**Hand-over after site visit: tote transport robot**

The customer runs a parts warehouse with its own maintenance crew and pays for every repair. They want an autonomous mobile robot with a powered roller conveyor on top. It takes totes from fixed conveyors, carries them and hands them on. We expect to build 100 a year. It is a middle-priced product: cost counts, but so does downtime.

**Load and stations**
- Totes measure 600 x 400 mm, up to 100 kg, and arrive lengthwise or crosswise, up to 30 mm off centre.
- Station rollers run at 0.3 m/s, with their tops 665 mm (±5) above the floor.
- Some stations are met head-on. Others end at the side of an aisle where the vehicle cannot turn.
- A tote must stay aboard if power fails.

**Size and travel**
- On the road: at most 1,100 mm long, 920 mm wide and 780 mm high without a tote. Serving a side station: at most 1,100 mm wide.
- Empty mass at most 190 kg, so that two people can push a dead one away.
- 1 m/s laden, on level sealed concrete with joints up to 3 mm high.
- Turning places are 3.2 m across.

**Energy**
- Eight hours between charges, at an average draw of 150 W.
- The existing docks charge 48 V batteries through two contacts, 70 mm apart and 112 mm above the floor, at the vehicle's rear.

**People and surroundings**
- People walk in the same aisles. EN ISO 3691-4 applies.
- Indoors and dry, with cardboard dust and the odd wet patch.

**Upkeep**
- Tyres, battery and the conveyor's wear parts must be changed on site with hand tools, without lifting the conveyor off.

Processes and suppliers are open.

**Design reasoning**

**What the brief turns into**

With an empty mass near 150 kg, the laden robot weighs 250 kg, or 2,450 N. Three cases size it: a 3 mm floor joint, a hard stop, and a full tote standing at the very end of the lane. A 400 mm tote must also rest on three rollers at all times.

**Reaching a station at the side of an aisle**

A lane fixed to the base would need a quarter turn in front of the station, and there is no room. A second set of cross belts between the rollers would need its own lift and drive. I put the single lane on a turntable. It turns in a turning place, then the robot drives along the aisle with its lane crosswise. The lane is 1,000 mm long and the base 746 mm wide over its bumpers, so the lane's end reaches the station first.

The table needs little torque. About 85 kg of top at a 0.37 m radius, plus the tote, gives 16 kg m². At 180 degrees/s² that takes 50 N m. A 200 W servo, a 50:1 right-angle reducer and a 22:132 tooth gear pair give 130 N m rated, at the drive's current limit.

A tote at the lane's end tilts the bearing with 981 N x 0.3 m = 294 N m. Over the 178 mm roller circle that is about 6.6 kN (4M/D), against 135 kN static for the crossed roller bearing.

**Keeping the drive wheels on the floor**

On a stiff chassis with castors at both ends, a 3 mm joint under the front pair lifts the middle by 1.5 mm and unloads the drive wheels. Springs strong enough for the laden robot would take most of the weight off the castors when it is empty.

So each side has a rocker. It pivots 125 mm ahead of the drive wheel and 175 mm behind a castor. Of a load over the table's axis, 300/425 goes to the pivots and 175/300 of that to the drive wheels: 41 %, about 1,000 N laden. Grip grows with the load.

A 75 mm castor wheel climbs a 3 mm edge with 0.43 of its load. The front pair carries 720 N, so this takes 310 N. With 50 N of rolling drag, each 90 mm radius drive wheel needs 16 N m. A 400 W servo through 20:1 gives 24 N m rated, and tyres at a friction of 0.6 hold 600 N.

The rockers are milled from aluminium plate, 30 mm thick, on 16 mm ground steel pins in bronze bushes. Lugs on the beams end the swing at 3 degrees each way.

**From a low base to 665 mm**

The deck is 12 mm aluminium plate and carries the bearing above and the rockers below. The top plate lies at 207 mm and the underside of the conveyor's floor at 480 mm. Three pillars bridge the 273 mm. Three feet seat without shims, where a fourth would have to be fitted. They are hollow sand castings: 300 a year pay for a pattern but not for a die. One carries the conveyor's cables.

**One driven roller, seven belts**

Eight rollers at 122.5 mm pitch put at least three under a 400 mm tote. Moving 100 kg at a rolling drag of 5 % and 0.3 m/s² takes 80 N, or 2 N m at a 25 mm radius. One 3 N m motor roller covers that, so eight of them would be money spent on nothing. Ribbed belts link it to the seven idlers.

Each idler is a 50 x 1.5 mm stainless tube. A third of the tote's weight at mid-span gives 61 N m, or 23 MPa.

The rollers drop into open slots in the rails. The deck strips pass under the belts, so a belt encloses only its two rollers and comes off upward.

A spring-applied brake of 10 N m holds the rollers without power. A gate at each end rises 35 mm above the roller tops on a self-locking spindle.

**Processes for a hundred a year**

- Chassis, rails, panels and strips are laser cut and bent sheet, which needs no tooling. Tabs in slots of the floor plate locate the chassis's webs and bulkheads for welding.
- The shells are vacuum formed ABS, which asks for 1.5 degrees of draft and rounded shoulders.
- Hubs, gears and pins are turned, and the gears hobbed.
- Motors, reducers, castors, bearings, scanners, controllers and battery are bought.

**Stopping for people**

A front scanner guards travel. Two more under opposite corners of the conveyor see all round. Stopping 250 kg at 1.5 m/s² takes 375 N, or a tyre friction of 0.38. At a friction of 0.3 the robot still slows at 1.2 m/s² and stops from 1.2 m/s in 0.6 m, inside a 1.1 m field. The other 0.5 m allows 0.4 s for scanner, controller and drives to respond, to be checked against their data.

Hollow safety edges run round the base between the wheel arches, and four stop buttons sit in wells on the conveyor. Stops and edges open the contactors and let the spring brakes close.

An edge switches in 3 mm and folds flat in 14 mm more, so the bumper stands 17 mm proud of the shell all round. Flush with the wheel arches it would have only 5 mm, and at the flanks the scanners miss a person lying on the floor. Turning on the spot is held to 0.1 m/s at the bumper's face, 484 mm from the axis. That is 12 degrees/s, or 8 s for a quarter turn. A stop from this speed takes 3 + 9 = 12 mm, which is also how far the bumper stands out past the arches.

**Cables**

A slip ring in the bearing's bore feeds the conveyor. Two cables start there at a single plug, reached through a 140 mm hand hole, and run in a steel duct under the top plate and up one pillar. Cables to the rockers have slack, and clips keep the deck's cables off the gears.

**Building and mending it**

The chassis is welded and coated, then fitted with electrics. The deck is built aside with the turntable's bearing and the rockers, and screwed in. Battery, wheels and covers follow, then the top plate with its pillars, and the conveyor from its floor upward.

For service, a wheel comes off by six screws behind a disc that magnets hold. Its tyre is vulcanised to the hub, so the two are replaced together. The battery slides out to the rear once the service panel is off. The table's motor drops through a floor hatch.

**Check against the brief**

- Totes and 100 kg: met. The lane is 708 mm between guides, which leaves 54 mm each side of a crosswise tote.
- Transfer height: met, 667 mm, while the robot stands level. Not met as a crosswise 100 kg tote enters or leaves over the front end, where the robot may nod and the lane's end drop by up to 20 mm; to be tested once that is cured. Roller speed: met, 0.3 m/s.
- Side stations: met, 1,000 mm wide with the lane crosswise.
- Head-on stations: the lane's end leads the bumper by 16 mm. Whether the stations' frames leave that room must be asked of the buyer.
- Tote held without power: met. The wheel brakes pull at most 2 x 30 N m / 0.09 m = 667 N, or 2.7 m/s², so the tote pushes with 270 N. The roller brake holds 10 N m / 0.025 m = 400 N, and the gates bar the ends.
- Road size: met, 1,000 x 832 mm over the stop buttons, and 702 mm high with the gates up.
- Mass: about 150 kg estimated; to be weighed. A key switch and a hand pack free a dead one's brakes; the push is to be tested.
- Speed: met, 1.2 m/s at 127 rpm. Joints: met dry, 360 N against 600 N of grip. At a friction of 0.3 the tyres hold 300 N, so a laden robot halted against a joint can't start over it; its control must back it off for a run-up. To be tested on wet floor.
- Turning places: met. The scanners ask for a clear circle of 2.8 m.
- Eight hours: met at 150 W with a new battery. 1,440 Wh less a 5 % reserve gives 9.1 h. Below 88 % of its capacity an aged one falls short; its life to that point must be asked of the supplier. The 150 W itself is to be tested.
- Docks: met in pitch and height, 70 and 112 mm. The contacts sit some 35 mm inside the rear bumper's face, so the docks' reach is to be tested; if it is shorter, the contact block must move out.
- EN ISO 3691-4: to be tested once the rocker lock is built in. A stop from 0.1 m/s takes 12 of the bumper's 17 mm.
- Dust and wet patches: to be tested.
- Upkeep: met by layout; times to be tested.
- Cost: not costed.

**Weak spots, and what must change**

- A crosswise 100 kg tote flush with the lane's front end pulls 172 N m about the pivots (981 N x 0.175 m), against roughly 200 N m from the body. Once such a tote reaches some 30 mm past the lane's end with no station roller under it yet, the robot can nod up to 3 degrees onto the rockers' lugs, and the lane's end drops by up to 20 mm. The tote is always centred before a drive. A lock that holds without power must tie both rockers to the deck while a tote crosses the front end, so that the front castors, 300 mm ahead of the axis, take the tilt. Its load and cost have to be worked out. So has whether a stop by the wheel brakes, at up to 2.7 m/s², makes the laden robot nod; the buyer must give the height of the tote's centre of mass.
- The upper scanners look over a person lying on the floor, so reversing is held to 0.1 m/s. So are turning on the spot and driving beside a station.

The model that follows doesn't yet have the rocker lock. This holds up its release: no robot should work among people before the lock is built in and tested.

design.py (build123d, millimetres) builds the pieces and their assembly, and ends with product, the parts list, where each made piece names the folder of its shop programs. Its other words: bodies: what moves as one, the first standing still; joins: how the copies of a body hold; joints: a tree, each at 0 in the pose drawn; stops: copies that meet at the end of a range; couples: gears, screws, belts and cables; rolls: how it runs on the floor; cables: drawn only; order: each copy with the way it comes from, and how far; show: about six seconds of the product at work; along: threaded on before the wire is fixed; bends: pressed aside as the other moves; carries: the load of its use; yearly: how many are made in a year; spec: the ratings, loads, sizes and flows of such a product; drives: what moves each axis; tools: tool points with their payload. Part 1 of 5:

FILE: design.py
"""Roller conveyor top mobile robot: a differential-drive base, a turntable with three pillars and a powered roller lane.

The front looks along -y. Pieces that come in a front and a rear form are drawn toward +y and turned round for the front.
"""
import math
from functools import cache

from build123d import *


# ---- Base: outline and covers
BASE_R, BASE_HALF = 467, 356  # in plan, a circle with two flats
BLEND_R, BLEND_FLAT = 155, 12  # a short straight lets the rolls change their radius
SHELL_LOW, SHELL_TOP, SHELL_WALL = 80, 204, 4
DRAFT = 1.5  # of the formed covers
SHOULDER_H, SHOULDER_IN, SHOULDER_R = 16, 7, 7
WELL_R, RING_R = 344, 397  # the opening for the top plate, and the orange ring round it
COVER_IN, COVER_T, COVER_TIP, COVER_PLAY = 14, 1, 2.4, 0.6
SLOT_LOW, SLOT_TOP, FASCIA_END = 140, 168, 322
FASCIA_WALL, FASCIA_CORNER, FASCIA_EDGE = 2.7, 3, 6  # a 4 mm sheet, thinned by forming
SLOT_BACK, SLOT_LEAN, SLOT_ROOM = 330, 2, 1  # the slot's back wall
SEAM, COVER_SEAM = 0.3, 1  # beside cut pieces, and between formed ones
BAND_LOW, BAND_TOP, BAND_T = 35, 79, 3  # a pressed band slides in under the shell
EDGE_T, EDGE_WALL, EDGE_LOW, EDGE_TOP, EDGE_SHORT = 22, 2.5, 36, 64, 2  # the hollow safety edges that the bands ride on; EDGE_TOP: of the front one, under the lights
SKIRT_IN, SKIRT_T, SKIRT_FROM, SKIRT_TOP = 8, 2, 94, 66  # SKIRT_TOP: of the front one, which the pivot pins and rockers come out over
BAND_OUT = SKIRT_IN - EDGE_T - BAND_T  # the bumper has all its travel ahead of the shell
ARCH_IN, ARCH_OUT, ARCH_TOP, ARCH_GAP, ARCH_T = 100, 110, 194, 0.6, 13
ARCH_SCREWS, INSERT_D, INSERT_L = [(102, 57), (-102, 57)], 5, 6  # y, z
SKIRT_X = BASE_HALF - SKIRT_IN  # the arches are screwed to this face, and end 12 mm inside the bumper's
LIGHT_LOW, LIGHT_FROM, LIGHT_TO, LIGHT_SLANT, LENS_T, LIGHT_T = 65, 32, 59.5, 40, 3, 4  # from: degrees round the blend; to: round the nose
LIGHT_FEED, FRONT_FEED, TAIL_FEED = 57, 78, 102  # the leads of lights and safety edges, in degrees round nose and tail
SIDE_FEED, FEED_Z, FEED_D = 243, 57, 8
PORT_HALF, PORT_TOP, DOOR_ANGLE = 166, 185, 22  # the rear opening, and the half angle of its door's piece of the band
PRY_NOTCH = (10, 2.5)  # for a blade, in the top covers and the wheel discs, which magnets hold

# ---- Chassis
PLATE_T, BEND_R = 3, 3
FLOOR_TOP = BAND_LOW + PLATE_T
WEB_X, WEB_END, WEB_END_TOP, WEB_FLANGE = 150, 345, 115, 32
NOTCH_HALF, NOTCH_LOW, FLANGE_FROM, FLANGE_END = 62, 43, 67, 200
BULKHEADS = (-FLANGE_END - PLATE_T / 2, FLANGE_FROM - PLATE_T / 2)  # each against the ends of two flanges
EAR_FROM, EAR_TOP = 100, 137  # a bulkhead's ears rise from this x, and end just under the deck
BULKHEAD_TOP, BULKHEAD_PORTS = 128, {"conveyor": (32, 102), "stops": (-20, 102), "camera": (-52, 102), "motor": (122, 85)}  # x, z
WEB_TABS, BULKHEAD_TABS, TAB_L, TAB_PLAY = (-130, 130), (-80, 80), 30, 0.3
DECK_LOW, DECK_T = 138, 12
DECK_EDGE = [(185, 198), (185, -43), (300, -43), (300, -75), (322, -97), (322, -160), (300, -205)]  # one half, with the wing that carries a rocker
DECK_TOP = DECK_LOW + DECK_T
DECK_HOLES = [(s * 168, y) for s in (1, -1) for y in (-180, -85, 85, 180)]
WHEEL_BAY_X, WHEEL_BAY_HALF = 255, 88
SPLASH_Y, SPLASH_IN, SPLASH_OUT, SPLASH_TOP, SPLASH_TAB = 108, 254, 347, 150, 290
MUDGUARD_Y, MUDGUARD_OUT, MUDGUARD_TAB = 227.5, 264, 172  # a plate between each castor and the electrics
RACK_Y, RACK_HALF, RACK_LOW, RACK_TOP, RACK_LEG = -212, 160, 112, 182, (12, 80)  # the unit plate; RACK_Y: its front face; RACK_LEG: a leg's width and lower end
RACK_Z = (RACK_LOW + RACK_TOP) / 2
HATCH_AT, HATCH_OPENING, HATCH_SIZE, HATCH_HOLES = (40, -104), (164, 96), (200, 112), [(x, y) for x in (-92, 92) for y in (-44, 44)]  # under the table motor
BATTERY_SIZE, BATTERY_Y, BREAKER_X = (286, 298, 96), 225, 75
BATTERY_BACK, BATTERY_TOP = BATTERY_Y + BATTERY_SIZE[1] / 2, FLOOR_TOP + BATTERY_SIZE[2]
BATTERY_LUGS, TONGUE = [(s * 110, BATTERY_BACK + 13) for s in (1, -1)], (60, 18, 4)
BATTERY_PLUGS, BATTERY_PLUG, CHARGE_X = {"out": (-40, 340), "data": (-110, 340)}, (24, 18, 14), -70
TIE_PLATE_LOW, TIE_PLATE_TOP, TIE_PLATE_HALF, TIE_PLATE_FOOT = 140, 186, 165, 215
POST_D, POST_THREAD = 12, 12
POST_TOP = SHELL_TOP - SHELL_WALL
SIDE_POSTS, TAIL_POSTS, NOSE_POSTS = [(s * 322, 262) for s in (1, -1)], [(s * 195, 393) for s in (1, -1)], [(s * 90, 365) for s in (1, -1)]
COVER_MAGNETS = [(0, 425), (255, 345), (-255, 345)]
MAGNET_D, MAGNET_H = 12, 3
PANEL_Y, PANEL_HALF, PANEL_TOP, PANEL_FLANGE = 424, 162, 184, 125  # the last: half the length of its two flanges
DOOR_POST, DOOR_POST_TOP, DOOR_SCREW_Z = 16, 178, (100, 168)
RELEASE, RESET, DOCK_PITCH = (-75, 152), (-30, 152), 70  # x, z
RESCUE, RESCUE_HOLE, SOUNDER, LAMPS = (-82, 105), 16.2, (18, 152), [(s * 120, 105) for s in (1, -1)]  # x, z
BUTTON_HOLE, BUTTON_NOTCH = 22.3, (3.2, 24.1)  # IEC 60947-5-1 panel hole
SCANNER_Y, SCANNER_LOW, SCANNER_SIZE, SCANNER_HEAD = -400, 78, (80, 80, 56), 68
SCANNER_TOP, SCANNER_HOLES, SCANNER_FEET = 166, [(x, 105) for x in (-28, 28)], [(x, -385) for x in (-28, 28)]

# ---- Running gear
WHEEL_R, WHEEL_X, HUB_D, DISC_D, DISC_T = 90, 338, 155, 154, 2  # WHEEL_X: the reducer's output face
TYRE_IN, TYRE_OUT, TYRE_EDGE = 24, 22, 3
HUB_FACE, HUB_GROOVES, HUB_GROOVE = TYRE_OUT - DISC_T, (-12, 8), (8, 2)  # the tyre is moulded into two grooves: their places, width and depth
HUB_CUP, HUB_PILOT, HUB_CIRCLE, HUB_SINK, HUB_MAGNET_R = 139, 24, 19, 6.5, 52
PIVOT_Y, PIVOT_Z, ROCKER_X, ROCKER_T, ROCKER_SWING = -125, 95, 283, 30, (-3, 3)  # plus: the drive wheel rises
ROCKER_TOP, ROCKER_BELLY, ROCKER_RING, ROCKER_NOSE, ROCKER_KNEE = 29, -20, 48, 30, -111
ROCKER_LUGS = ((-52, -38), (38, 52))  # y from the pivot; each meets the deck at one end of the swing
NOSE_D, NOSE_L, REDUCER_CIRCLE, REDUCER_FLANGE, REDUCER_THREAD, ADAPTER_L, OUTPUT_D = 70, 64, 41, (92, 7), 16, 38, 50
PIN_D, PIN_L, PLAY, PIN_GROOVE, PIN_LOCK = 16, 72, 0.03, (14, 8), 26
BUSH_OD, BUSH_L, BUSH_FLANGE, BUSH_T = 22, 16, 28, 3
BRACKET_W, BRACKET_BAR, BRACKET_GAP, BRACKET_ROOF, BRACKET_THREAD = 70, 60, 36.3, 11, 16
BRACKET_PITCH, DOWEL_DEPTH = 26.5, 10
BRACKET_HOLES, BRACKET_DOWELS = [(s * BRACKET_PITCH, y) for s in (-1, 1) for y in (-21, 21)], [(s * BRACKET_PITCH, 0) for s in (-1, 1)]
BUFFER_YS, BUFFER_D, BUFFER_H = (70, -70), 20, 12
CASTOR_X, CASTOR_Y, FRONT_CASTOR_Y, CASTOR_ROOM, CASTOR_SWAY = 218, 300, -300, 65, 3
CASTOR_D, CASTOR_W, CASTOR_H, CASTOR_TRAIL, CASTOR_T, CASTOR_RACE, CASTOR_GAP = 75, 32, 100, 22, 4, 9, 38
CASTOR_HOLES = [(x, y) for x in (-30.75, 30.75) for y in (-25.75, 25.75)]
PAD_T, PAD_HALF, PAD_IN, PAD_PITCH, BRIDGE_T, BRIDGE_X = 8, 38, 45, 20, 5, 298
MOTOR_SIDE, MOTOR_PILOT, MOTOR_CIRCLE, MOTOR_SHAFT, MOTOR_SHAFT_L, MOTOR_FLANGE = 60, 50, 35, 14, 30, 8  # the 60 mm servo flange
MOTOR_PLUG, MOTOR_PLUG_AT = (24, 25, 40), 40
WHEEL_MOTOR_L, TABLE_MOTOR_L, WHEEL_RATIO, TABLE_RATIO = 140, 120, 20, 50

# ---- Turntable
TABLE_R, TABLE_LOW, TABLE_T, MAT_T = 341, 199, 8, 1
MAT_GAP, MAT_MAGNET_R = 1.2, 300
TABLE_TOP = TABLE_LOW + TABLE_T
SLEW_BORE, SLEW_OD, SLEW_B, SLEW_PITCH, SLEW_INNER, SLEW_OUTER = 115, 240, 28, 178, 69.5, 108.5  # the last two: radii of its screw circles
SLEW_SINK, SLEW_PLAY = 8.6, 0.14
SEAT_D, SEAT_T, SEAT_PILOT, SEAT_STEP, SEAT_BORE = 164, 3, 90, 4, 52
SLEW_LOW = DECK_TOP + SEAT_T
SLEW_TOP = SLEW_LOW + SLEW_B
MODULE, GEAR_TEETH, PINION_TEETH, FACE, BACKLASH = 2, 132, 22, 14, 0.15
GEAR_LIP, GEAR_BORE, GEAR_HUB, GEAR_WAY, GEAR_WAY_DEPTH = 14, 192, 256, 24, 13
GEAR_H = TABLE_LOW - SLEW_TOP
DOWEL_ANGLES, DOWEL_FIT, DOWEL_SLIP, DOWEL_SLOT = (90, 210), 5.98, 6.02, (8, 6.06)  # of two dowels, the second meets a slot
PINION_ANGLE = 84 * 360 / GEAR_TEETH  # a tooth of the ring points at the pinion
PINION_HUB, PINION_HUB_L, PINION_SCREW_Z, PINION_BORE, KEY, KEYWAY_TOP = 32, 18, 12, 16, 5, 10.3
PINION_LOW = SLEW_TOP - GEAR_LIP - PINION_HUB_L
GUARD_IN, GUARD_NOSE, GUARD_TOP, GUARD_BORE, GUARD_SCREW_R = 139, 183, 183, 248, 140  # the first two: from the axis to its walls
ELBOW_DROP, ELBOW_REACH = 66, 66  # the right-angle reducer: from its face to the input's axis, and on to the motor
SLIP_CIRCLE, SLIP_D, SLIP_ROTOR_D, SLIP_LOW, SLIP_TOP = 34, 50, 36, 125, 196
DRIVER_ANGLE, DRIVER_W, DRIVER_DROP, DRIVER_SCREW_R = 150, 20, 7, (104, 120)  # the arm on the ring gear that takes the slip ring's rotor round
DRIVER_TONGUE, DRIVER_SLOT = (11, 22, 4), (9, 5, 8)  # radii from and to, width; the rotor's slot: radius from, width, depth
HAND_HOLE, ROTOR_SOCKET, ROTOR_PLUG, ROTOR_PLUG_Z = 140, 22, (22, 20, 12), 192  # the rotor is plugged through a hole in the plate; the socket's reach, the plug's size and height
DUCT_FROM, DUCT_TO, DUCT_W, DUCT_H, DUCT_T = 64, 222, 20, 11.5, 1  # the cable duct under the plate
DUCT_EARS, DUCT_EAR, DUCT_SCREW = (82, 200), 20, 18
SEAL_T, SEAL_H = 3.2, 4  # the felt round the plate
HOME, HOME_HOLE, HOME_L, HOME_TOP = (220, -96), 12.5, 66, 193.5
PILLAR_ANGLES = (30, 150, 270)  # the first one carries the cable
PILLAR_IN, PILLAR_WAIST, PILLAR_WAIST_Z, PILLAR_FLARE, PILLAR_WEDGE = 167, 261, 155, 200, 15
PILLAR_H, PILLAR_WALL, PILLAR_END, PILLAR_EDGE, PILLAR_CROWN = 273, 6, 16, 3, 2
PILLAR_WINDOW, PILLAR_WINDOW_R = (46, 30), 226
PILLAR_FOOT, PILLAR_HEAD = [(186, 0), (294, 20), (294, -20)], [(186, 0), (266, 17), (266, -17)]

# ---- Conveyor
BOX_L, BOX_W, BOX_LOW, BOX_TOP, BOX_CORNER = 1000, 820, 478, 692, 12
SKIN_T, SKIN_R, CORNER_SEAM = 2, 2, 0.25
LANE, GUIDE_X, GUIDE_LOW = 378, 354, 674  # half widths between the walls and between the guides
APRON_LOW, APRON_END, APRON_PLAY = 654, 440, 2.5  # the near guide reaches down between the belt heads
SILL_LOW, SILL_Y, SILL_TOP = 638, 447, 663.5
ROLLERS, ROLLER_PITCH, ROLLER_Z, ROLLER_D, TUBE_WALL = 8, 122.5, 642, 50, 1.5
MOTOR_ROLLER = 4  # counted from the front, from 0
STRIP_TOP, STRIP_W, STRIP_H, STRIP_SCREW = 652, 67, 28, (18, 16)
STRIP_STEP = 40  # on the belts' side a strip's tab steps down so far, and passes under the belts
PAN_TOP = BOX_LOW + 2 * SKIN_T
RAIL_END, RAIL_OUT, RAIL_TOP, RAIL_HOLE_X = 495, 405, 687, 395
HOUSING_HOLES, GUIDE_HOLES, GUIDE_STUD_X, DRIVER_NOTCH = (-440, -150, 150, 440), (-395, -120, 120, 395), 397, 12
END_SCREW_Y, END_SCREW_Z, END_FOOT_X, END_FLANGE = 480, (510, 605), (-200, 200), 34
BEAMS, BEAM_W, BEAM_H, BEAM_TAB, BEAM_SCREW = (-226, 120), 130, 42, 45, (35, 26)
SHAFT_D, SHAFT_THREAD, BEARING_OD, BEARING_B = 15, 18, 32, 9  # bearing 6002
DROP_SLOT, DROP_STRAIGHT, DROP_MOUTH, DROP_REACH = 8.5, 12, 22, 392  # the rails' open slots: width, height of the straight, width of the mouth, x of its end in the flange
END_PLAY, SLEEVE_L, SLEEVE_D, SLEEVE_BORE = 0.5, 5, 20, 15.25
CAP_FACE, CAP_FLANGE, CAP_PLUG, CAP_GRIP, CAP_SEAT, CAP_BORE = 375.5, 3, 20, 0.1, 12, 26
CRIMP_L, CRIMP_DEPTH = 4, 0.85  # the tube's ends are rolled into a groove of each cap
HEAD_D, HEAD_L, RIBS, RIB_PITCH, RIB_DEPTH, RIB_ROOT, RIB_FIRST = 43, 27.5, 9, 2.34, 2, 0.5, 2.5  # PJ grooves of ISO 9982
BELT_RIBS, BELT_BACK = 3, 1.6
GATE_W, GATE_LOW, GATE_STROKE, GATE_OFFSET, GATE_FLANGE = 600, 584, 50, 16, 28
TIE_X, TIE_W, TIE_PLAY, TIE_NOTCH = 100, 12, 3, 12  # two ties cross the gate's slot
GATE_BEAM_TOP, GATE_BEAM_W, GATE_BEAM_H, GATE_BEAM_SCREW = 578, 64, 36, (14, 22)
ROD_X, ROD_D, ROD_L, ROD_THREAD = 150, 12, 98, 12
LINER_D, LINER_L, LINER_FLANGE, LINER_T, LINER_PLAY, LINER_HOLES = 20, 52, 42, 3, 0.2, [(15.5, 0), (-15.5, 0)]
CYLINDER_HOLES = [(x, y) for x in (-14, 14) for y in (-14, 14)]
EYE_YS = (-476, -345, 0, 345, 476)  # overhang at each end of the lane, arrival inside each gate, and presence
EYE_Z, EYE_PITCH, EYE_WINDOW, RAIL_PORTS, RAIL_PORT_Z = 670.5, 25.4, (16, 7), (-270, 0, 270), 560
EYE_SIZE, CYLINDER_SIZE, STUB_D, STUB_L, STUB_FLATS = (13, 32, 20), (38, 38, 92), 12, 11, 11
SIDE_STOPS, STOP_WINDOW = [(e * 425, 555) for e in (1, -1)], 79  # y, z on the far side, and the rail's windows behind them
RIM_STOPS = [(322, e * 428) for e in (1, -1)]  # x, y under the near rim
CUP_D, CUP_DEPTH, CUP_WALL, CUP_FLANGE, CUP_T, CUP_CIRCLE = 70, 25, 3, 102, 4, 45  # the well that each button stands in
BOX_SCANNER, BOX_SCANNER_DROP, BOX_SCANNER_LUGS = (265, -350), 6, [(50, 0), (-50, 0)]  # under two opposite corners; its case ends so far below the pan
LIGHT_BARS, LIGHT_BAR, LIGHT_BAR_LUGS = [(s * 358, -53) for s in (1, -1)], (24, 160, 12), [(0, 87), (0, -87)]  # under both rims

# ---- Electrics. Each unit: its case (x, y, z), the lugs for its M4 studs, and its sockets on top
LUG_T, SOCKET_H = 3, 8
UNITS = {
    "drive": ((70, 110, 35), [(0, 62), (0, -62)],
              {"motor": (-12, -39), "home": (-12, -13), "bus in": (-12, 13), "bus out": (12, -39), "power": (12, -13), "safe out": (12, 13), "safe in": (12, 39)}),
    "safety": ((70, 135, 56), [(0, 75), (0, -75)],
               {"rear edges": (20, 52), "coils": (20, 26), "wheel drives": (20, 0), "panel": (20, -26), "table drive": (20, -52),
                "front edge": (-20, 52), "stops": (-20, 0), "scanner": (-20, -26), "supply": (-20, -52)}),
    "contactor": ((60, 45, 55), [(37, 0), (-37, 0)], {"a": (-18, 8), "b": (18, 8), "coil": (18, -12), "link": (0, -12)}),
    "converter": ((60, 110, 52), [(37, 0), (-37, 0)], {"in": (0, 35), "out": (0, -35)}),
    "computer": ((120, 110, 45), [(45, 62), (-45, 62), (45, -62), (-45, -62)],
                 {"board": (48, -40), "camera": (20, -40), "scanner": (-2, -40), "aerial a": (-24, -40), "aerial b": (-48, -40)}),
    "card": ((150, 80, 26), [(82, 25), (-82, 25), (82, -25), (-82, -25)],
             {"supply": (60, 25), "roller": (-36, 0), "gate a": (12, -25), "gate b": (12, 25), "light a": (60, -25), "light b": (-12, -25),
              "eye 1": (-60, -25), "eye 2": (-36, -25), "eye 3": (-60, 0), "eye 4": (-36, 25), "eye 5": (-60, 25)}),
    "junction": ((60, 60, 26), [(0, 37), (0, -37)], {"trunk": (-14, 14), "stops": (14, 14), "scanner a": (14, -14), "scanner b": (-14, -14)}),
}
ON_RACK = [Location(Plane((x, RACK_Y, RACK_Z), (0, 0, 1), (0, -1, 0))) for x in (83, -74)]  # ahead of the deck, with their sockets toward the fascia
UNIT_PLACES = {
    "drive": [Pos(205, 150, FLOOR_TOP), Pos(-205, 150, FLOOR_TOP), ON_RACK[0]],
    "safety": [ON_RACK[1]],
    "contactor": [Pos(287, 200, FLOOR_TOP), Pos(287, 137, FLOOR_TOP)],
    "converter": [Pos(-287, 168.5, FLOOR_TOP)],
    "computer": [Pos(-72, -285, FLOOR_TOP)],
    "card": [Pos(0, -55, PAN_TOP)],
    "junction": [Pos(190, -20, PAN_TOP)],
}
# On the service panel: the case, the nose that passes the panel (across, long), the M4 threads, the places (x, z)
PANEL_UNITS = {
    "breaker": ((44, 60, 42), (22, 24), [(0, 22), (0, -22)], [(BREAKER_X, 145)]),
    "sonar": ((44, 22, 20), (16, 5), [(15, 0), (-15, 0)], [(122, 148), (-122, 148)]),
    "dock": ((120, 36, 22), (20, 12), [(45, 0), (-45, 0)], [(0, 112)]),
}
FUSE_BOX, FUSE_BOX_Z, FUSE_BOX_LUGS = (130, 44, 36), 163, [(72, 0), (-72, 0)]  # on the tie plate, behind the door
SIGNAL_DEPTH, RESCUE_DEPTH, STOP_DEPTH = 42, 14, 47  # behind their panel's front
CAMERA_SIZE, CAMERA_LUGS, CAMERA_POST, CAMERA_WINDOW = (64, 64, 35), [(39, 0), (-39, 0)], 50, (60, 80)
AERIALS, AERIAL_L = [(s * 120, -408) for s in (1, -1)], 90
BOARD_AT, BOARD_SIZE, BOARD_T, STANDOFF_L = (70, -302), (120, 90), 1.6, 12
BOARD_HOLES = [(x, y) for x in (-55, 55) for y in (-40, 40)]
BOARD_PLUGS = {"conveyor": (-38, 38), "safety": (-10, 38), "drives": (16, 38), "sonars": (38, 38), "supply": (-38, -38), "computer": (-10, -38), "light b": (22, -38), "light a": (40, -38),
               "warning": (53, -14)}
GROMMET_HOLE, GROMMET_BORE, GROMMET_D, GROMMET_LIP = 20, 15, 25, 2
CLIP_T, CLIP_W, CLIP_LEGS, CLIP_REACH = 1.2, 10, 2.6, 8
SIGNAL_D, TRUNK_D, RISER_D = 5, 6, 8
DECK_RUNS = {"sonars": (155, 130, 1), "bus": (180, 40, -1), "coils": (-180, 40, 1)}  # cables along the deck: x, y of their two clips, side of the screws

# ---- Threads: pitch, clearance hole, hole for a self-clinching nut
PITCH = {3: 0.5, 4: 0.7, 5: 0.8, 6: 1, 8: 1.25}
CLEAR = {3: 3.4, 4: 4.5, 5: 5.5, 6: 6.6, 8: 9}
CLINCH = {4: 5.4, 5: 6.4, 6: 8.7}
STANDOFF_D, SINK, LEAD_IN = 4.2, 0.1, 0.5  # SINK: how far a countersunk head lies under its face

UP, DOWN, SIDES = (0, 0, 1), (0, 0, -1), (1, -1)
ON_FLOOR, HANGING = (Align.CENTER, Align.CENTER, Align.MIN), (Align.CENTER, Align.CENTER, Align.MAX)


# ======== Drawing aids

def polar(r, angle, centre=(0, 0)):
    return centre[0] + r * math.cos(math.radians(angle)), centre[1] + r * math.sin(math.radians(angle))


def circle_of(r, count, start=0):
    return [polar(r, start + k * 360 / count) for k in range(count)]


def turned_by(points, angle):
    return [polar(math.hypot(x, y), math.degrees(math.atan2(y, x)) + angle) for x, y in points]


def moved_by(points, dx, dy):
    return [(x + dx, y + dy) for x, y in points]


def at(point, way=UP, x=None):
    """A place whose z points along way."""
    return Location(Plane(point, x_dir=x, z_dir=way))


def level(z):
    return Plane.XY.offset(z)


def holes(plane, points, d, depth):
    """Holes that start on the plane and go in against its normal."""
    with Locations(plane), Locations(*points):
        Cylinder(d / 2, depth, align=HANGING, mode=Mode.SUBTRACT)


def blind_threads(plane, points, d, depth):
    """Tapped holes, drilled three pitches deeper than their thread."""
    holes(plane, points, d, depth)
    holes(plane, points, round(d - PITCH[d], 1), depth + 3 * PITCH[d])


def countersunk(plane, points, d, depth):
    """Through holes for ISO 10642 heads."""
    holes(plane, points, CLEAR[d], depth)
    with Locations(plane), Locations(*points):
        Cone(0, 1.12 * d + SINK, 1.12 * d + SINK, align=HANGING, mode=Mode.SUBTRACT)


def block(x, y, z, mode=Mode.ADD):
    """A box between two values on each axis."""
    with Locations((sum(x) / 2, sum(y) / 2, sum(z) / 2)):
        Box(abs(x[1] - x[0]), abs(y[1] - y[0]), abs(z[1] - z[0]), mode=mode)


def rod(d, low, high, mode=Mode.ADD):
    with Locations((0, 0, low)):
        Cylinder(d / 2, high - low, align=ON_FLOOR, mode=mode)


def prism(radius, sides, low, high, mode=Mode.ADD):
    """A nut's, a head's or a key's section; radius is half its width across flats."""
    with BuildSketch(level(low)) as sketch:
        RegularPolygon(radius, sides, major_radius=False)
    extrude(sketch.sketch, amount=high - low, mode=mode)


def rims(builder, *diameters):
    """The circular edges of these diameters."""
    return [e for e in builder.edges().filter_by(GeomType.CIRCLE) if any(abs(2 * e.radius - d) < 0.005 for d in diameters)]


def slot(plane, centre, size, depth):
    """A slot with round ends, which goes in as holes do."""
    with BuildSketch(plane) as sketch, Locations(centre):
        SlotOverall(*size)
    extrude(sketch.sketch, amount=-depth, mode=Mode.SUBTRACT)


def outline(plane, points, radius=0):
    """A closed sketch through the points, with rounded corners."""
    with BuildSketch(plane) as sketch:
        with BuildLine():
            Polyline(*points, close=True)
        make_face()
        if radius:
            fillet(sketch.vertices(), radius)
    return sketch.sketch


def folded(plane, points, t, radius):
    """The section of a bent sheet: points along its middle, its thickness and its inside radius."""
    points = [Vector(p) for p in points]
    ways = [(b - a).normalized() for a, b in zip(points, points[1:])]
    normals = [Vector(-w.Y, w.X) for w in ways]
    with BuildSketch(plane) as sketch:
        with BuildLine():
            for off in (t / 2, -t / 2):
                last = points[0] + normals[0] * off
                for k, corner in enumerate(points[1:-1]):
                    turn = math.atan2(ways[k].cross(ways[k + 1]).Z, ways[k].dot(ways[k + 1]))
                    back = (radius + t / 2) * math.tan(abs(turn) / 2)
                    start, end = corner - ways[k] * back + normals[k] * off, corner + ways[k + 1] * back + normals[k + 1] * off
                    Line(last, start)
                    TangentArc(start, end, tangent=ways[k])
                    last = end
                Line(last, points[-1] + normals[-1] * off)
            for end in (0, -1):
                Line(points[end] + normals[end] * t / 2, points[end] - normals[end] * t / 2)
        make_face()
    return sketch.sketch


NOSE_ANGLE = math.degrees(math.atan2(BLEND_FLAT, BASE_R - BLEND_R) + math.acos((BASE_HALF - BLEND_R) / math.hypot(BASE_R - BLEND_R, BLEND_FLAT)))
BLEND_AT = polar(BLEND_FLAT, NOSE_ANGLE - 90, polar(BASE_R - BLEND_R, NOSE_ANGLE))


def plan(inset, z=0):
    """The base's outline at height z, drawn in by inset."""
    blend_end, nose_start = polar(BLEND_R - inset, NOSE_ANGLE, BLEND_AT), polar(BASE_R - inset, NOSE_ANGLE)
    with BuildSketch(level(z)) as sketch:
        with BuildLine():
            for sx in SIDES:
                Line((sx * (BASE_HALF - inset), -BLEND_AT[1]), (sx * (BASE_HALF - inset), BLEND_AT[1]))
            for sy in SIDES:
                for sx in SIDES:
                    blend = TangentArc((sx * (BASE_HALF - inset), sy * BLEND_AT[1]), (sx * blend_end[0], sy * blend_end[1]), tangent=(0, sy))
                    Line(blend @ 1, (sx * nose_start[0], sy * nose_start[1]))
                ThreePointArc((nose_start[0], sy * nose_start[1]), (0, sy * (BASE_R - inset)), (-nose_start[0], sy * nose_start[1]))
        make_face()
    return sketch.sketch


def rim_strip(outer, inner, low, high, start):
    """A strip that follows the outline round one end, from y = start on one side to the same on the other."""
    with BuildPart() as strip:
        extrude(plan(outer, low), amount=high - low, dir=UP)
        extrude(plan(inner, low), amount=high - low, dir=UP, mode=Mode.SUBTRACT)
        split(bisect_by=Plane((0, start, 0), z_dir=(0, 1, 0)))
    return strip.part


def rear_strip(outer, inner, low, high, start, gap):
    """The stretch of such a strip from y = start on the +x side to the door, and gap short of it."""
    way = Vector(*polar(1, -DOOR_ANGLE))
    with BuildPart() as strip:
        add(rim_strip(outer, inner, low, high, start))
        split(bisect_by=Plane(way * gap, z_dir=way))
    return strip.part


def tail_strip(outer, inner, low, high, gap):
    """The door's stretch, less gap at each end."""
    with BuildPart() as strip:
        add(rim_strip(outer, inner, low, high, 0))
        for s in SIDES:
            way = Vector(*polar(1, 90 + s * (90 - DOOR_ANGLE)))
            split(bisect_by=Plane(way * gap, z_dir=way))
    return strip.part


def teeth(count, z):
    """An involute spur gear of 20 degrees, with a tooth on +x."""
    pitch, alpha = MODULE * count / 2, math.radians(20)
    base, root, tip = pitch * math.cos(alpha), pitch - 1.25 * MODULE, pitch + MODULE

    def half(r):
        a = math.acos(min(base / r, 1))
        return math.degrees((math.pi * MODULE / 2 - BACKLASH) / (2 * pitch) + math.tan(alpha) - alpha - math.tan(a) + a)

    start = max(base, root + 0.3 * MODULE)
    foot = half(start) + math.degrees(0.22 * MODULE / root)
    with BuildLine() as tooth:
        for s in SIDES:
            flank = ThreePointArc(*[polar(r, s * half(r)) for r in (tip, pitch, start)])
            TangentArc(flank @ 1, polar(root, s * foot), tangent=flank % 1)
        ThreePointArc(*[polar(tip, s * half(tip)) for s in (-1, 0, 1)])
        Line(polar(root, foot), polar(root, 360 / count - foot))
    return Pos(0, 0, z) * Face(Wire([edge.rotate(Axis.Z, k * 360 / count) for k in range(count) for edge in tooth.edges()]))

# ======== Base covers

LEAN = math.tan(math.radians(DRAFT))


@cache
def tub():
    """The outside of both shell halves, before the recesses."""
    with BuildPart() as body:
        extrude(plan(-LEAN * 5, SHELL_LOW - 5), amount=SHELL_TOP - SHELL_LOW + 5, dir=UP, taper=DRAFT)
        top = body.faces().sort_by(Axis.Z)[-1]
        chamfer(top.edges(), SHOULDER_IN, SHOULDER_H, reference=top)
        fillet([e for e in body.edges() if e.bounding_box().size.Z < 0.01 and e.center().Z > SHELL_LOW], SHOULDER_R)
    return body.part


def crescent(grow, z):
    """The outline of a top cover, grown all round."""
    with BuildSketch(level(z)) as sketch:
        add(plan(COVER_IN + COVER_PLAY - grow))
        Circle(RING_R + COVER_PLAY - grow, mode=Mode.SUBTRACT)
        split(bisect_by=Plane((0, 0, 0), z_dir=(0, 1, 0)))
        fillet(sketch.vertices().group_by(Axis.Y)[0], COVER_TIP + grow)
    return sketch.sketch


def arch_shape(grow, x):
    """The outside of a wheel arch, on a plane across x."""
    with BuildSketch(Plane.YZ.offset(x)) as sketch:
        with Locations((0, WHEEL_R)):
            Circle(ARCH_OUT + grow)
            Rectangle(2 * (ARCH_OUT + grow), WHEEL_R, align=(Align.CENTER, Align.MAX))
        with Locations((0, BAND_LOW)):
            Rectangle(3 * ARCH_OUT, ARCH_TOP + grow - BAND_LOW, align=(Align.CENTER, Align.MIN), mode=Mode.INTERSECT)
    return sketch.sketch


@cache
def shell_half():
    """Vacuum formed; the recess for the top cover and the openings for the top plate and the arches are routed."""
    with BuildPart() as shell:
        add(tub())
        offset(amount=-SHELL_WALL, openings=shell.faces().sort_by(Axis.Z)[0])
        split(bisect_by=level(SHELL_LOW))
        split(bisect_by=Plane((0, COVER_SEAM / 2, 0), z_dir=(0, 1, 0)))
        extrude(crescent(COVER_PLAY, SHELL_TOP), amount=COVER_T, dir=DOWN, mode=Mode.SUBTRACT)
        rod(2 * WELL_R, ARCH_TOP, SHELL_TOP, Mode.SUBTRACT)
        extrude(arch_shape(ARCH_GAP, 0), amount=BASE_R, both=True, mode=Mode.SUBTRACT)
        holes(level(SHELL_TOP), COVER_MAGNETS, MAGNET_D + 0.1, 2 * SHELL_WALL)
    return shell.part


def make_front_shell():
    with BuildPart() as shell:
        add(shell_half())
        block((-BASE_R, BASE_R), (FASCIA_END, BASE_R + 1), (0, SLOT_TOP), Mode.SUBTRACT)  # the fascia and the scanner's slot
        countersunk(level(SHELL_TOP - COVER_T), SIDE_POSTS, 4, SHELL_WALL)
    return shell.part


def make_rear_shell():
    with BuildPart() as shell:
        add(shell_half())
        block((-PORT_HALF, PORT_HALF), (RING_R, BASE_R + 1), (0, PORT_TOP), Mode.SUBTRACT)
        countersunk(level(SHELL_TOP - COVER_T), SIDE_POSTS + TAIL_POSTS, 4, SHELL_WALL)
    return shell.part


def make_top_cover():
    """Lifts off its magnets to bare the shell's screws."""
    with BuildPart() as cover:
        extrude(crescent(0, 0), amount=COVER_T, dir=UP)
        slot(level(COVER_T), (0, RING_R + COVER_PLAY), (PRY_NOTCH[0], 2 * PRY_NOTCH[1]), COVER_T)
    return cover.part


def fascia_body(wall, low, high):
    """The fascia's face, its shelf and the back wall of the slot, drawn in by wall."""
    with BuildPart() as body:
        extrude(plan(wall + LEAN * (low - SHELL_LOW), low), amount=high - low, dir=UP, taper=DRAFT)
        back, shelf = SLOT_BACK - wall, SLOT_LOW - wall
        step = [(back, shelf), (2 * BASE_R, shelf), (2 * BASE_R, SHELL_TOP), (back - SLOT_LEAN * (SHELL_TOP - shelf) / (SLOT_TOP - SLOT_LOW), SHELL_TOP)]
        extrude(outline(Plane.YZ, step, wall + FASCIA_CORNER), amount=BASE_R, both=True, mode=Mode.SUBTRACT)
        fillet([e for e in body.edges() if e.center().Y > SLOT_BACK + 2 * FASCIA_CORNER and abs(e.center().Z - shelf) < 0.01], FASCIA_EDGE - wall)
    return body.part


def make_fascia():
    with BuildPart() as fascia:
        add(fascia_body(0, SHELL_LOW, SLOT_TOP - SLOT_ROOM))
        add(fascia_body(FASCIA_WALL, SHELL_LOW - 1, SLOT_TOP), mode=Mode.SUBTRACT)
        split(bisect_by=Plane((0, FASCIA_END + COVER_SEAM, 0), z_dir=(0, 1, 0)))
        holes(level(SLOT_LOW), [(0, -SCANNER_Y)], SCANNER_HEAD + 4, FASCIA_WALL)
        holes(level(SLOT_LOW), NOSE_POSTS, CLEAR[4], FASCIA_WALL)
    return fascia.part


def light_room(gap, side):
    """The room of one corner light in the band, less gap at its ends."""
    start, end = Vector(*polar(BLEND_R, LIGHT_FROM, BLEND_AT)), Vector(*polar(BASE_R, LIGHT_TO), (LIGHT_LOW + SHELL_LOW) / 2)
    along, slanted = Vector(*polar(1, LIGHT_FROM + 90)), Vector(*polar(1, LIGHT_TO - 90), math.tan(math.radians(LIGHT_SLANT))).normalized()
    with BuildPart() as room:
        block((BLEND_AT[0], BASE_R), (BLEND_AT[1], BASE_R), (LIGHT_LOW + gap, SHELL_LOW))
        split(bisect_by=Plane(start + along * gap, z_dir=along))
        split(bisect_by=Plane(end + slanted * gap, z_dir=slanted))
        if side < 0:
            mirror(about=Plane.YZ, mode=Mode.REPLACE)
    return room.part


def make_front_band():
    """Each band is glued to a safety edge, and floats with it."""
    with BuildPart() as band:
        add(rim_strip(BAND_OUT, BAND_OUT + BAND_T, BAND_LOW, BAND_TOP, ARCH_OUT + SEAM))
        for side in SIDES:
            add(light_room(0, side), mode=Mode.SUBTRACT)
    return band.part


def make_rear_band():
    """Turned over, it serves on the other side."""
    return rear_strip(BAND_OUT, BAND_OUT + BAND_T, BAND_LOW, BAND_TOP, ARCH_OUT + SEAM, COVER_SEAM / 2)


def make_tail_band():
    return tail_strip(BAND_OUT, BAND_OUT + BAND_T, BAND_LOW, BAND_TOP, COVER_SEAM / 2)


def safety_edge(strip, top, *ends):
    """A hollow rubber section, which switches in its first 3 mm and then folds flat."""
    with BuildPart() as edge:
        add(strip(SKIRT_IN - EDGE_T, SKIRT_IN, EDGE_LOW, top, *ends))
        add(strip(SKIRT_IN - EDGE_T + EDGE_WALL, SKIRT_IN - EDGE_WALL, EDGE_LOW + EDGE_WALL, top - EDGE_WALL, *ends), mode=Mode.SUBTRACT)
    return edge.part


def make_front_edge():
    return safety_edge(rim_strip, EDGE_TOP, ARCH_OUT + EDGE_SHORT)


def make_rear_edge():
    return safety_edge(rear_strip, BAND_TOP, ARCH_OUT + EDGE_SHORT, EDGE_SHORT)


def make_tail_edge():
    return safety_edge(tail_strip, BAND_TOP, EDGE_SHORT)


def light_layer(outer, inner, side):
    with BuildPart() as layer:
        add(rim_strip(outer, inner, LIGHT_LOW, BAND_TOP, ARCH_OUT))
        add(light_room(0.1, side), mode=Mode.INTERSECT)
    return layer.part


def make_right_lens():
    return light_layer(BAND_OUT, BAND_OUT + LENS_T, 1)


def make_left_lens():
    return light_layer(BAND_OUT, BAND_OUT + LENS_T, -1)


def make_light_strip(side):
    """Stuck to the back of its lens, it moves in with the band."""
    return light_layer(BAND_OUT + LENS_T, BAND_OUT + LENS_T + LIGHT_T, side)


def make_arch():
    with BuildPart() as arch:
        extrude(arch_shape(0, 0), amount=ARCH_T)
        holes(Plane.YZ.offset(ARCH_T), [(0, WHEEL_R)], 2 * ARCH_IN, ARCH_T)
        holes(Plane((0, 0, 0), (0, -1, 0), (-1, 0, 0)), ARCH_SCREWS, INSERT_D, INSERT_L + 1)  # for brass inserts
    return arch.part


# ======== Wheels: z runs outward from the reducer's output face

def hub_rim(top):
    """The hub's outside, with the grooves that key the tyre."""
    with BuildPart() as rim:
        rod(HUB_D, -TYRE_IN, top)
        for z in HUB_GROOVES:
            rod(HUB_D, z - HUB_GROOVE[0] / 2, z + HUB_GROOVE[0] / 2, Mode.SUBTRACT)
        rod(HUB_D - 2 * HUB_GROOVE[1], -TYRE_IN, top)
    return rim.part


def make_wheel_hub():
    with BuildPart() as hub:
        add(hub_rim(HUB_FACE))
        rod(HUB_CUP, -TYRE_IN, 0, Mode.SUBTRACT)
        rod(HUB_PILOT, 0, HUB_FACE, Mode.SUBTRACT)
        chamfer(rims(hub, HUB_PILOT), LEAD_IN)
        holes(level(HUB_FACE), circle_of(HUB_CIRCLE, 6), CLEAR[6], HUB_FACE)
        holes(level(HUB_FACE), circle_of(HUB_CIRCLE, 6), 11, HUB_SINK)
        holes(level(HUB_FACE), circle_of(HUB_MAGNET_R, 3), MAGNET_D + 0.1, MAGNET_H)
    return hub.part


def make_tyre(stock=0):
    """Vulcanised onto its blasted and primed hub with stock on the tread, which is then cut true to the hub's pilot."""
    with BuildPart() as tyre:
        rod(2 * WHEEL_R, -TYRE_IN, TYRE_OUT)
        fillet(tyre.edges().filter_by(GeomType.CIRCLE), TYRE_EDGE)
        if stock:
            rod(2 * (WHEEL_R + stock), TYRE_EDGE + 1 - TYRE_IN, TYRE_OUT - TYRE_EDGE - 1)
        add(hub_rim(TYRE_OUT), mode=Mode.SUBTRACT)
    return tyre.part


def make_wheel_disc():
    with BuildPart() as disc:
        rod(DISC_D, 0, DISC_T)
        slot(level(DISC_T) * Rot(0, 0, 90), (0, -DISC_D / 2), (PRY_NOTCH[0], 2 * PRY_NOTCH[1]), DISC_T)
    return disc.part


# ======== Top plate and pillars

def on_pillars(points):
    return [p for angle in PILLAR_ANGLES for p in turned_by(points, angle)]


DUCT_HOLES = [(r, s * DUCT_SCREW) for r in DUCT_EARS for s in SIDES]
DUCT_SCREWS, MAT_MAGNETS = turned_by(DUCT_HOLES, PILLAR_ANGLES[0]), circle_of(MAT_MAGNET_R, 6)
PLATE_DOWELS, DRIVER_SCREWS = [polar(SLEW_OUTER, a) for a in DOWEL_ANGLES], [polar(r, DRIVER_ANGLE) for r in DRIVER_SCREW_R]


def flare(z):
    """The radius of a pillar's hollow flank, z above its foot."""
    return PILLAR_WAIST + PILLAR_FLARE - math.sqrt(PILLAR_FLARE ** 2 - (z - PILLAR_WAIST_Z) ** 2)


def wedge(inset, z):
    """A pillar in plan, open toward the rim. Its inner face is crowned for draft."""
    half, crown = math.radians(PILLAR_WEDGE / 2), math.tan(math.radians(PILLAR_CROWN))
    near, far = PILLAR_IN + inset, TABLE_R + 20
    width = [x * math.tan(half) - inset / math.cos(half) for x in (near, far)]
    corner = near + width[0] * crown
    width[0] += (corner - near) * math.tan(half)
    return outline(level(z), [(near, 0), (corner, -width[0]), (far, -width[1]), (far, width[1]), (corner, width[0])])


def pillar_body(inset, low, high):
    """x runs outward from the turntable's axis, z up from the foot."""
    with BuildPart() as body:
        with BuildSketch(Plane.XZ):
            with Locations((0, low)):
                Rectangle(TABLE_R + 10, high - low, align=Align.MIN)
            with Locations((PILLAR_WAIST + PILLAR_FLARE, PILLAR_WAIST_Z)):
                Circle(PILLAR_FLARE + inset, mode=Mode.SUBTRACT)
        revolve(axis=Axis.Z, revolution_arc=2 * PILLAR_WEDGE)
        add(body.part, rotation=(0, 0, -PILLAR_WEDGE), mode=Mode.REPLACE)
        extrude(wedge(inset, low), amount=high - low, dir=UP, mode=Mode.INTERSECT)
        upright = [e for e in body.edges() if e.bounding_box().size.Z > 1 and abs(e.center().Y) > 1]
        ends = [e for e in body.edges() if e.bounding_box().size.Z < 1]
        fillet(upright + ends if inset else upright, PILLAR_EDGE)
    return body.part


def pillar_window(z):
    with BuildSketch(level(z)) as sketch:
        with Locations((PILLAR_WINDOW_R, 0)):
            SlotOverall(*PILLAR_WINDOW)
    return sketch.sketch


def pillar_core(prints):
    with BuildPart() as core:
        add(pillar_body(PILLAR_WALL, PILLAR_END, PILLAR_H - PILLAR_END))
        extrude(pillar_window(-prints), amount=PILLAR_H + 2 * prints, dir=UP)
    return core.part


def make_pillar():
    with BuildPart() as pillar:
        add(pillar_body(0, 0, PILLAR_H))
        add(pillar_core(1), mode=Mode.SUBTRACT)
        holes(level(PILLAR_END), PILLAR_FOOT, 8, PILLAR_END)  # M8
        holes(level(PILLAR_H), PILLAR_HEAD, 8, PILLAR_END)  # M8
    return pillar.part


def dowel_slot(grow=0):
    """It points at the first dowel, so it sets the plate's angle and leaves the dowels' pitch free."""
    with BuildSketch() as sketch, Locations(PLATE_DOWELS[1]):
        SlotOverall(*[size + 2 * grow for size in DOWEL_SLOT], rotation=sum(DOWEL_ANGLES) / 2 + 90)
    return sketch.sketch


def make_top_plate():
    with BuildPart() as plate:
        rod(2 * TABLE_R, 0, TABLE_T)
        countersunk(level(TABLE_T), circle_of(SLEW_OUTER, 6), 8, TABLE_T)
        holes(level(TABLE_T), [(0, 0)], HAND_HOLE, TABLE_T)
        countersunk(Plane((0, 0, 0), (-1, 0, 0), DOWN), on_pillars(PILLAR_FOOT), 8, TABLE_T)
        holes(level(TABLE_T), PLATE_DOWELS[:1], DOWEL_SLIP, TABLE_T)
        extrude(dowel_slot(), amount=TABLE_T, dir=UP, mode=Mode.SUBTRACT)
        chamfer(ShapeList(rims(plate, DOWEL_SLIP, DOWEL_SLOT[1])).group_by(Axis.Z)[0], 2 * LEAD_IN)
        holes(level(TABLE_T), [HOME], 5, TABLE_T)  # M5 for the home flag
        holes(level(TABLE_T), DUCT_SCREWS, 4, TABLE_T)  # M4 for the cable duct
        holes(level(TABLE_T), MAT_MAGNETS, MAGNET_D + 0.1, MAGNET_H)
        extrude(pillar_window(0).rotate(Axis.Z, PILLAR_ANGLES[0]), amount=TABLE_T, dir=UP, mode=Mode.SUBTRACT)
    return plate.part


def make_cable_duct():
    """Shuts the conveyor's cables in under the plate, over the gears. x runs outward, and z = 0 lies on the plate"""
    mid, wall, ear = DUCT_T / 2, (DUCT_W - DUCT_T) / 2, DUCT_SCREW + 6
    with BuildPart() as duct:
        section = [(-ear, -mid), (-wall, -mid), (-wall, mid - DUCT_H), (wall, mid - DUCT_H), (wall, -mid), (ear, -mid)]
        extrude(folded(Plane.YZ.offset(DUCT_FROM), section, DUCT_T, DUCT_T), amount=DUCT_TO - DUCT_FROM, dir=(1, 0, 0))
        ends = [DUCT_FROM, *[r + s * DUCT_EAR / 2 for r in DUCT_EARS for s in (-1, 1)], DUCT_TO]
        for span in zip(ends[::2], ends[1::2]):
            block(span, (-ear, ear), (-2 * DUCT_T - 0.5, 0), Mode.SUBTRACT)
        holes(level(0), DUCT_HOLES, CLEAR[4], DUCT_T)
    return duct.part


def make_plate_seal():
    """Wipes the shell, and keeps dust and drips out of the base"""
    with BuildPart() as seal:
        rod(2 * (TABLE_R + SEAL_T), 0, SEAL_H)
        rod(2 * TABLE_R, 0, SEAL_H, Mode.SUBTRACT)
    return seal.part


def make_top_skin():
    """A thin facing that slides up the pillars, off its magnets, to bare the top plate's screws and its hand hole."""
    with BuildSketch() as foot:
        add(wedge(-MAT_GAP, 0))
        Circle(flare(0) + MAT_GAP, mode=Mode.INTERSECT)
        fillet([v for v in foot.vertices() if abs(v.Y) > 1], PILLAR_EDGE / 2)
    with BuildPart() as skin:
        rod(2 * TABLE_R, 0, MAT_T)
        for angle in PILLAR_ANGLES:
            extrude(foot.sketch.rotate(Axis.Z, angle), amount=MAT_T, dir=UP, mode=Mode.SUBTRACT)
    return skin.part


# ======== Conveyor box

ROLLER_YS = [(k - (ROLLERS - 1) / 2) * ROLLER_PITCH for k in range(ROLLERS)]
STRIP_YS = [y + ROLLER_PITCH / 2 for y in ROLLER_YS[:-1]]
GATE_Y = STRIP_YS[-1]
ROD_Y = GATE_Y - GATE_OFFSET
BEAM_SCREWS = [(y + s * BEAM_SCREW[0], PAN_TOP + BEAM_SCREW[1]) for y in BEAMS for s in SIDES]
GATE_BEAM_SCREWS = [(e * ROD_Y + s * GATE_BEAM_SCREW[0], GATE_BEAM_TOP - GATE_BEAM_SCREW[1]) for e in SIDES for s in SIDES]
END_SCREWS = [(e * END_SCREW_Y, z) for e in SIDES for z in END_SCREW_Z]
STRIP_SCREWS = [(y + s * STRIP_SCREW[0], STRIP_TOP - STRIP_SCREW[1]) for y in STRIP_YS for s in SIDES]
STEP_SCREWS = moved_by(STRIP_SCREWS, 0, -STRIP_STEP)
CUP_STUDS = circle_of(CUP_CIRCLE, 3)
SIDE_STOP_STUDS = [(y + v, z + u) for y, z in SIDE_STOPS for u, v in CUP_STUDS]

EYE_SCREWS = [(y + s * EYE_PITCH / 2, EYE_Z) for y in EYE_YS for s in SIDES]
RISER = polar(PILLAR_WINDOW_R, PILLAR_ANGLES[0])


def make_side_housing(stops=False):
    """A cover with rounded corners that slides over a rail from the side."""
    out, end, mid = BOX_W / 2, BOX_L / 2, SKIN_T / 2
    straight, inner = end - BOX_CORNER, out - SKIN_T - SKIN_R
    with BuildPart() as housing:
        section = [(LANE, end - mid), (out - mid, end - mid), (out - mid, mid - end), (LANE, mid - end)]
        extrude(folded(level(BOX_LOW + SKIN_T + SEAM), section, SKIN_T, BOX_CORNER - SKIN_T), amount=BOX_TOP - BOX_LOW - 2 * (SKIN_T + CORNER_SEAM), dir=UP)
        block((inner, out), (SKIN_T - straight, straight - SKIN_T), (BOX_LOW, BOX_TOP), Mode.SUBTRACT)
        section = [(LANE, BOX_TOP - mid), (out - mid, BOX_TOP - mid), (out - mid, BOX_LOW + mid), (LANE, BOX_LOW + mid)]
        extrude(folded(Plane.XZ, section, SKIN_T, SKIN_R), amount=straight - SKIN_T, both=True)
        for z, s in ((BOX_TOP, -1), (BOX_LOW, 1)):
            for e in SIDES:  # bend reliefs
                block((inner, out), (e * (straight - SKIN_T), e * straight), (z, z + s * 2.5 * SKIN_T), Mode.SUBTRACT)
            with BuildSketch(level(z)):  # the flange reaches over the corners
                RectangleRounded(BOX_W, BOX_L, BOX_CORNER)
                with Locations((LANE, 0)):
                    Rectangle(inner - LANE, BOX_L, align=(Align.MIN, Align.CENTER), mode=Mode.INTERSECT)
            extrude(amount=s * SKIN_T)
        holes(level(BOX_LOW + SKIN_T), [(RAIL_HOLE_X, y) for y in HOUSING_HOLES], CLEAR[5], SKIN_T)
        if stops:
            holes(Plane.YZ.offset(out), SIDE_STOPS, CUP_D, SKIN_T)
            holes(Plane.YZ.offset(out), SIDE_STOP_STUDS, 4, SKIN_T)  # for self-clinching studs
    return housing.part


def make_far_housing():
    return make_side_housing(True)


def make_end_panel():
    """The end face and its entry ramp."""
    end, mid, inner = BOX_L / 2, SKIN_T / 2, LANE - SKIN_T - SKIN_R
    knee, lip = Vector(end - mid, SILL_LOW - 0.6), Vector(SILL_Y, SILL_TOP - mid)
    with BuildPart() as panel:
        section = [(end - END_FLANGE, BOX_LOW + mid), (end - mid, BOX_LOW + mid), knee, lip]
        extrude(folded(Plane.YZ, section, SKIN_T, SKIN_R), amount=inner, both=True)
        extrude(folded(Plane.YZ, [knee + (lip - knee).normalized() * 2 * SKIN_R, lip], SKIN_T, SKIN_R), amount=LANE - SEAM, both=True)
        section = [(LANE - mid, end - END_FLANGE), (LANE - mid, end - mid), (mid - LANE, end - mid), (mid - LANE, end - END_FLANGE)]
        extrude(folded(level(PAN_TOP + 1), section, SKIN_T, SKIN_R), amount=SILL_LOW - PAN_TOP - 4.5, dir=UP)
        holes(Plane.YZ.offset(LANE), [(END_SCREW_Y, z) for z in END_SCREW_Z], CLINCH[5], 2 * LANE)
        holes(level(BOX_LOW + SKIN_T), [(x, END_SCREW_Y) for x in END_FOOT_X], CLEAR[5], SKIN_T)
    return panel.part


def driver_notches(z, depth, sides):
    """Let a nut driver up to the guides' studs."""
    for s in sides:
        for y in GUIDE_HOLES:
            slot(level(z), (s * RAIL_OUT, y), (2 * (RAIL_OUT - GUIDE_STUD_X) + DRIVER_NOTCH, DRIVER_NOTCH), depth)


def drop_slot(y, hexagon):
    """Cuts a rail open from a roller's seat upward. The mouth's flanks stretch the belt as the roller is pressed home; a hexagon seat takes the motor roller's torque."""
    half, mouth = (STUB_FLATS + SEAM if hexagon else DROP_SLOT) / 2, RAIL_TOP - ROLLER_Z - 2 * (PLATE_T + BEND_R)
    side = [(half, 0), (half, DROP_STRAIGHT), (DROP_MOUTH / 2, mouth), (DROP_MOUTH / 2, RAIL_TOP - ROLLER_Z)]
    with BuildSketch(Plane.YZ.offset(LANE)) as sketch, Locations((y, ROLLER_Z)):
        Polygon(*side, *[(-u, v) for u, v in reversed(side)], align=None)
        if hexagon:
            RegularPolygon(half, 6, major_radius=False, rotation=90)
        else:
            Circle(half)
    extrude(sketch.sketch, amount=DROP_REACH - LANE, mode=Mode.SUBTRACT)


def make_rail(wired=False):
    """A channel, open outward. The rollers drop into it with their screws slack in their shafts, so a belt is changed with both rails in place."""
    mid = PLATE_T / 2
    web = Plane.YZ.offset(LANE + PLATE_T)
    flip = -1 if wired else 1  # the wired rail is turned round onto the -x side
    with BuildPart() as rail:
        section = [(RAIL_OUT, RAIL_TOP - mid), (LANE + mid, RAIL_TOP - mid), (LANE + mid, PAN_TOP + mid), (RAIL_OUT, PAN_TOP + mid)]
        extrude(folded(Plane.XZ, section, PLATE_T, BEND_R), amount=RAIL_END, both=True)
        for k, y in enumerate(ROLLER_YS):
            drop_slot(flip * y, wired and k == MOTOR_ROLLER)
        holes(web, [(flip * y, z) for y, z in BEAM_SCREWS], CLEAR[6], PLATE_T)
        holes(web, GATE_BEAM_SCREWS + END_SCREWS + (STRIP_SCREWS if wired else STEP_SCREWS), CLEAR[5], PLATE_T)
        holes(level(RAIL_TOP), [(GUIDE_STUD_X, y) for y in GUIDE_HOLES], CLEAR[5], PLATE_T)
        driver_notches(PAN_TOP + PLATE_T, PLATE_T, [1])
        holes(level(PAN_TOP + PLATE_T), [(RAIL_HOLE_X, y) for y in HOUSING_HOLES], CLINCH[5], PLATE_T)
        if wired:
            holes(web, [(y, RAIL_PORT_Z) for y in RAIL_PORTS], GROMMET_HOLE, PLATE_T)
            for y in EYE_YS:
                slot(web, (y, EYE_Z), EYE_WINDOW, PLATE_T)
            holes(web, EYE_SCREWS, 3, PLATE_T)  # M3
            holes(web, SIDE_STOPS, STOP_WINDOW, PLATE_T)
    return rail.part


def make_belt_rail():
    return make_rail()


def make_cable_rail():
    return make_rail(True)


def make_guide(apron=False):
    """A thin angle that overhangs the lane."""
    top, face = RAIL_TOP + SKIN_T / 2, (GUIDE_X, GUIDE_X + SKIN_T)
    with BuildPart() as guide:
        extrude(folded(Plane.XZ, [(RAIL_OUT, top), (GUIDE_X + SKIN_T / 2, top), (GUIDE_X + SKIN_T / 2, GUIDE_LOW)], SKIN_T, SKIN_R), amount=BOX_L / 2, both=True)
        for e in SIDES:
            block((LANE - SEAM, RAIL_OUT), (e * RAIL_END, e * BOX_L), (RAIL_TOP, BOX_TOP), Mode.SUBTRACT)
        holes(level(RAIL_TOP + SKIN_T), [(GUIDE_STUD_X, y) for y in GUIDE_HOLES], 4, SKIN_T)  # for self-clinching studs
        if apron:
            block(face, (-APRON_END, APRON_END), (APRON_LOW, GUIDE_LOW))
            holes(Plane.YZ.offset(face[1]), [(y, ROLLER_Z) for y in ROLLER_YS], HEAD_D + 2 * APRON_PLAY, SKIN_T)
    return guide.part


def make_belt_guide():
    """Its apron shuts the belts and their nips off from the lane."""
    return make_guide(True)
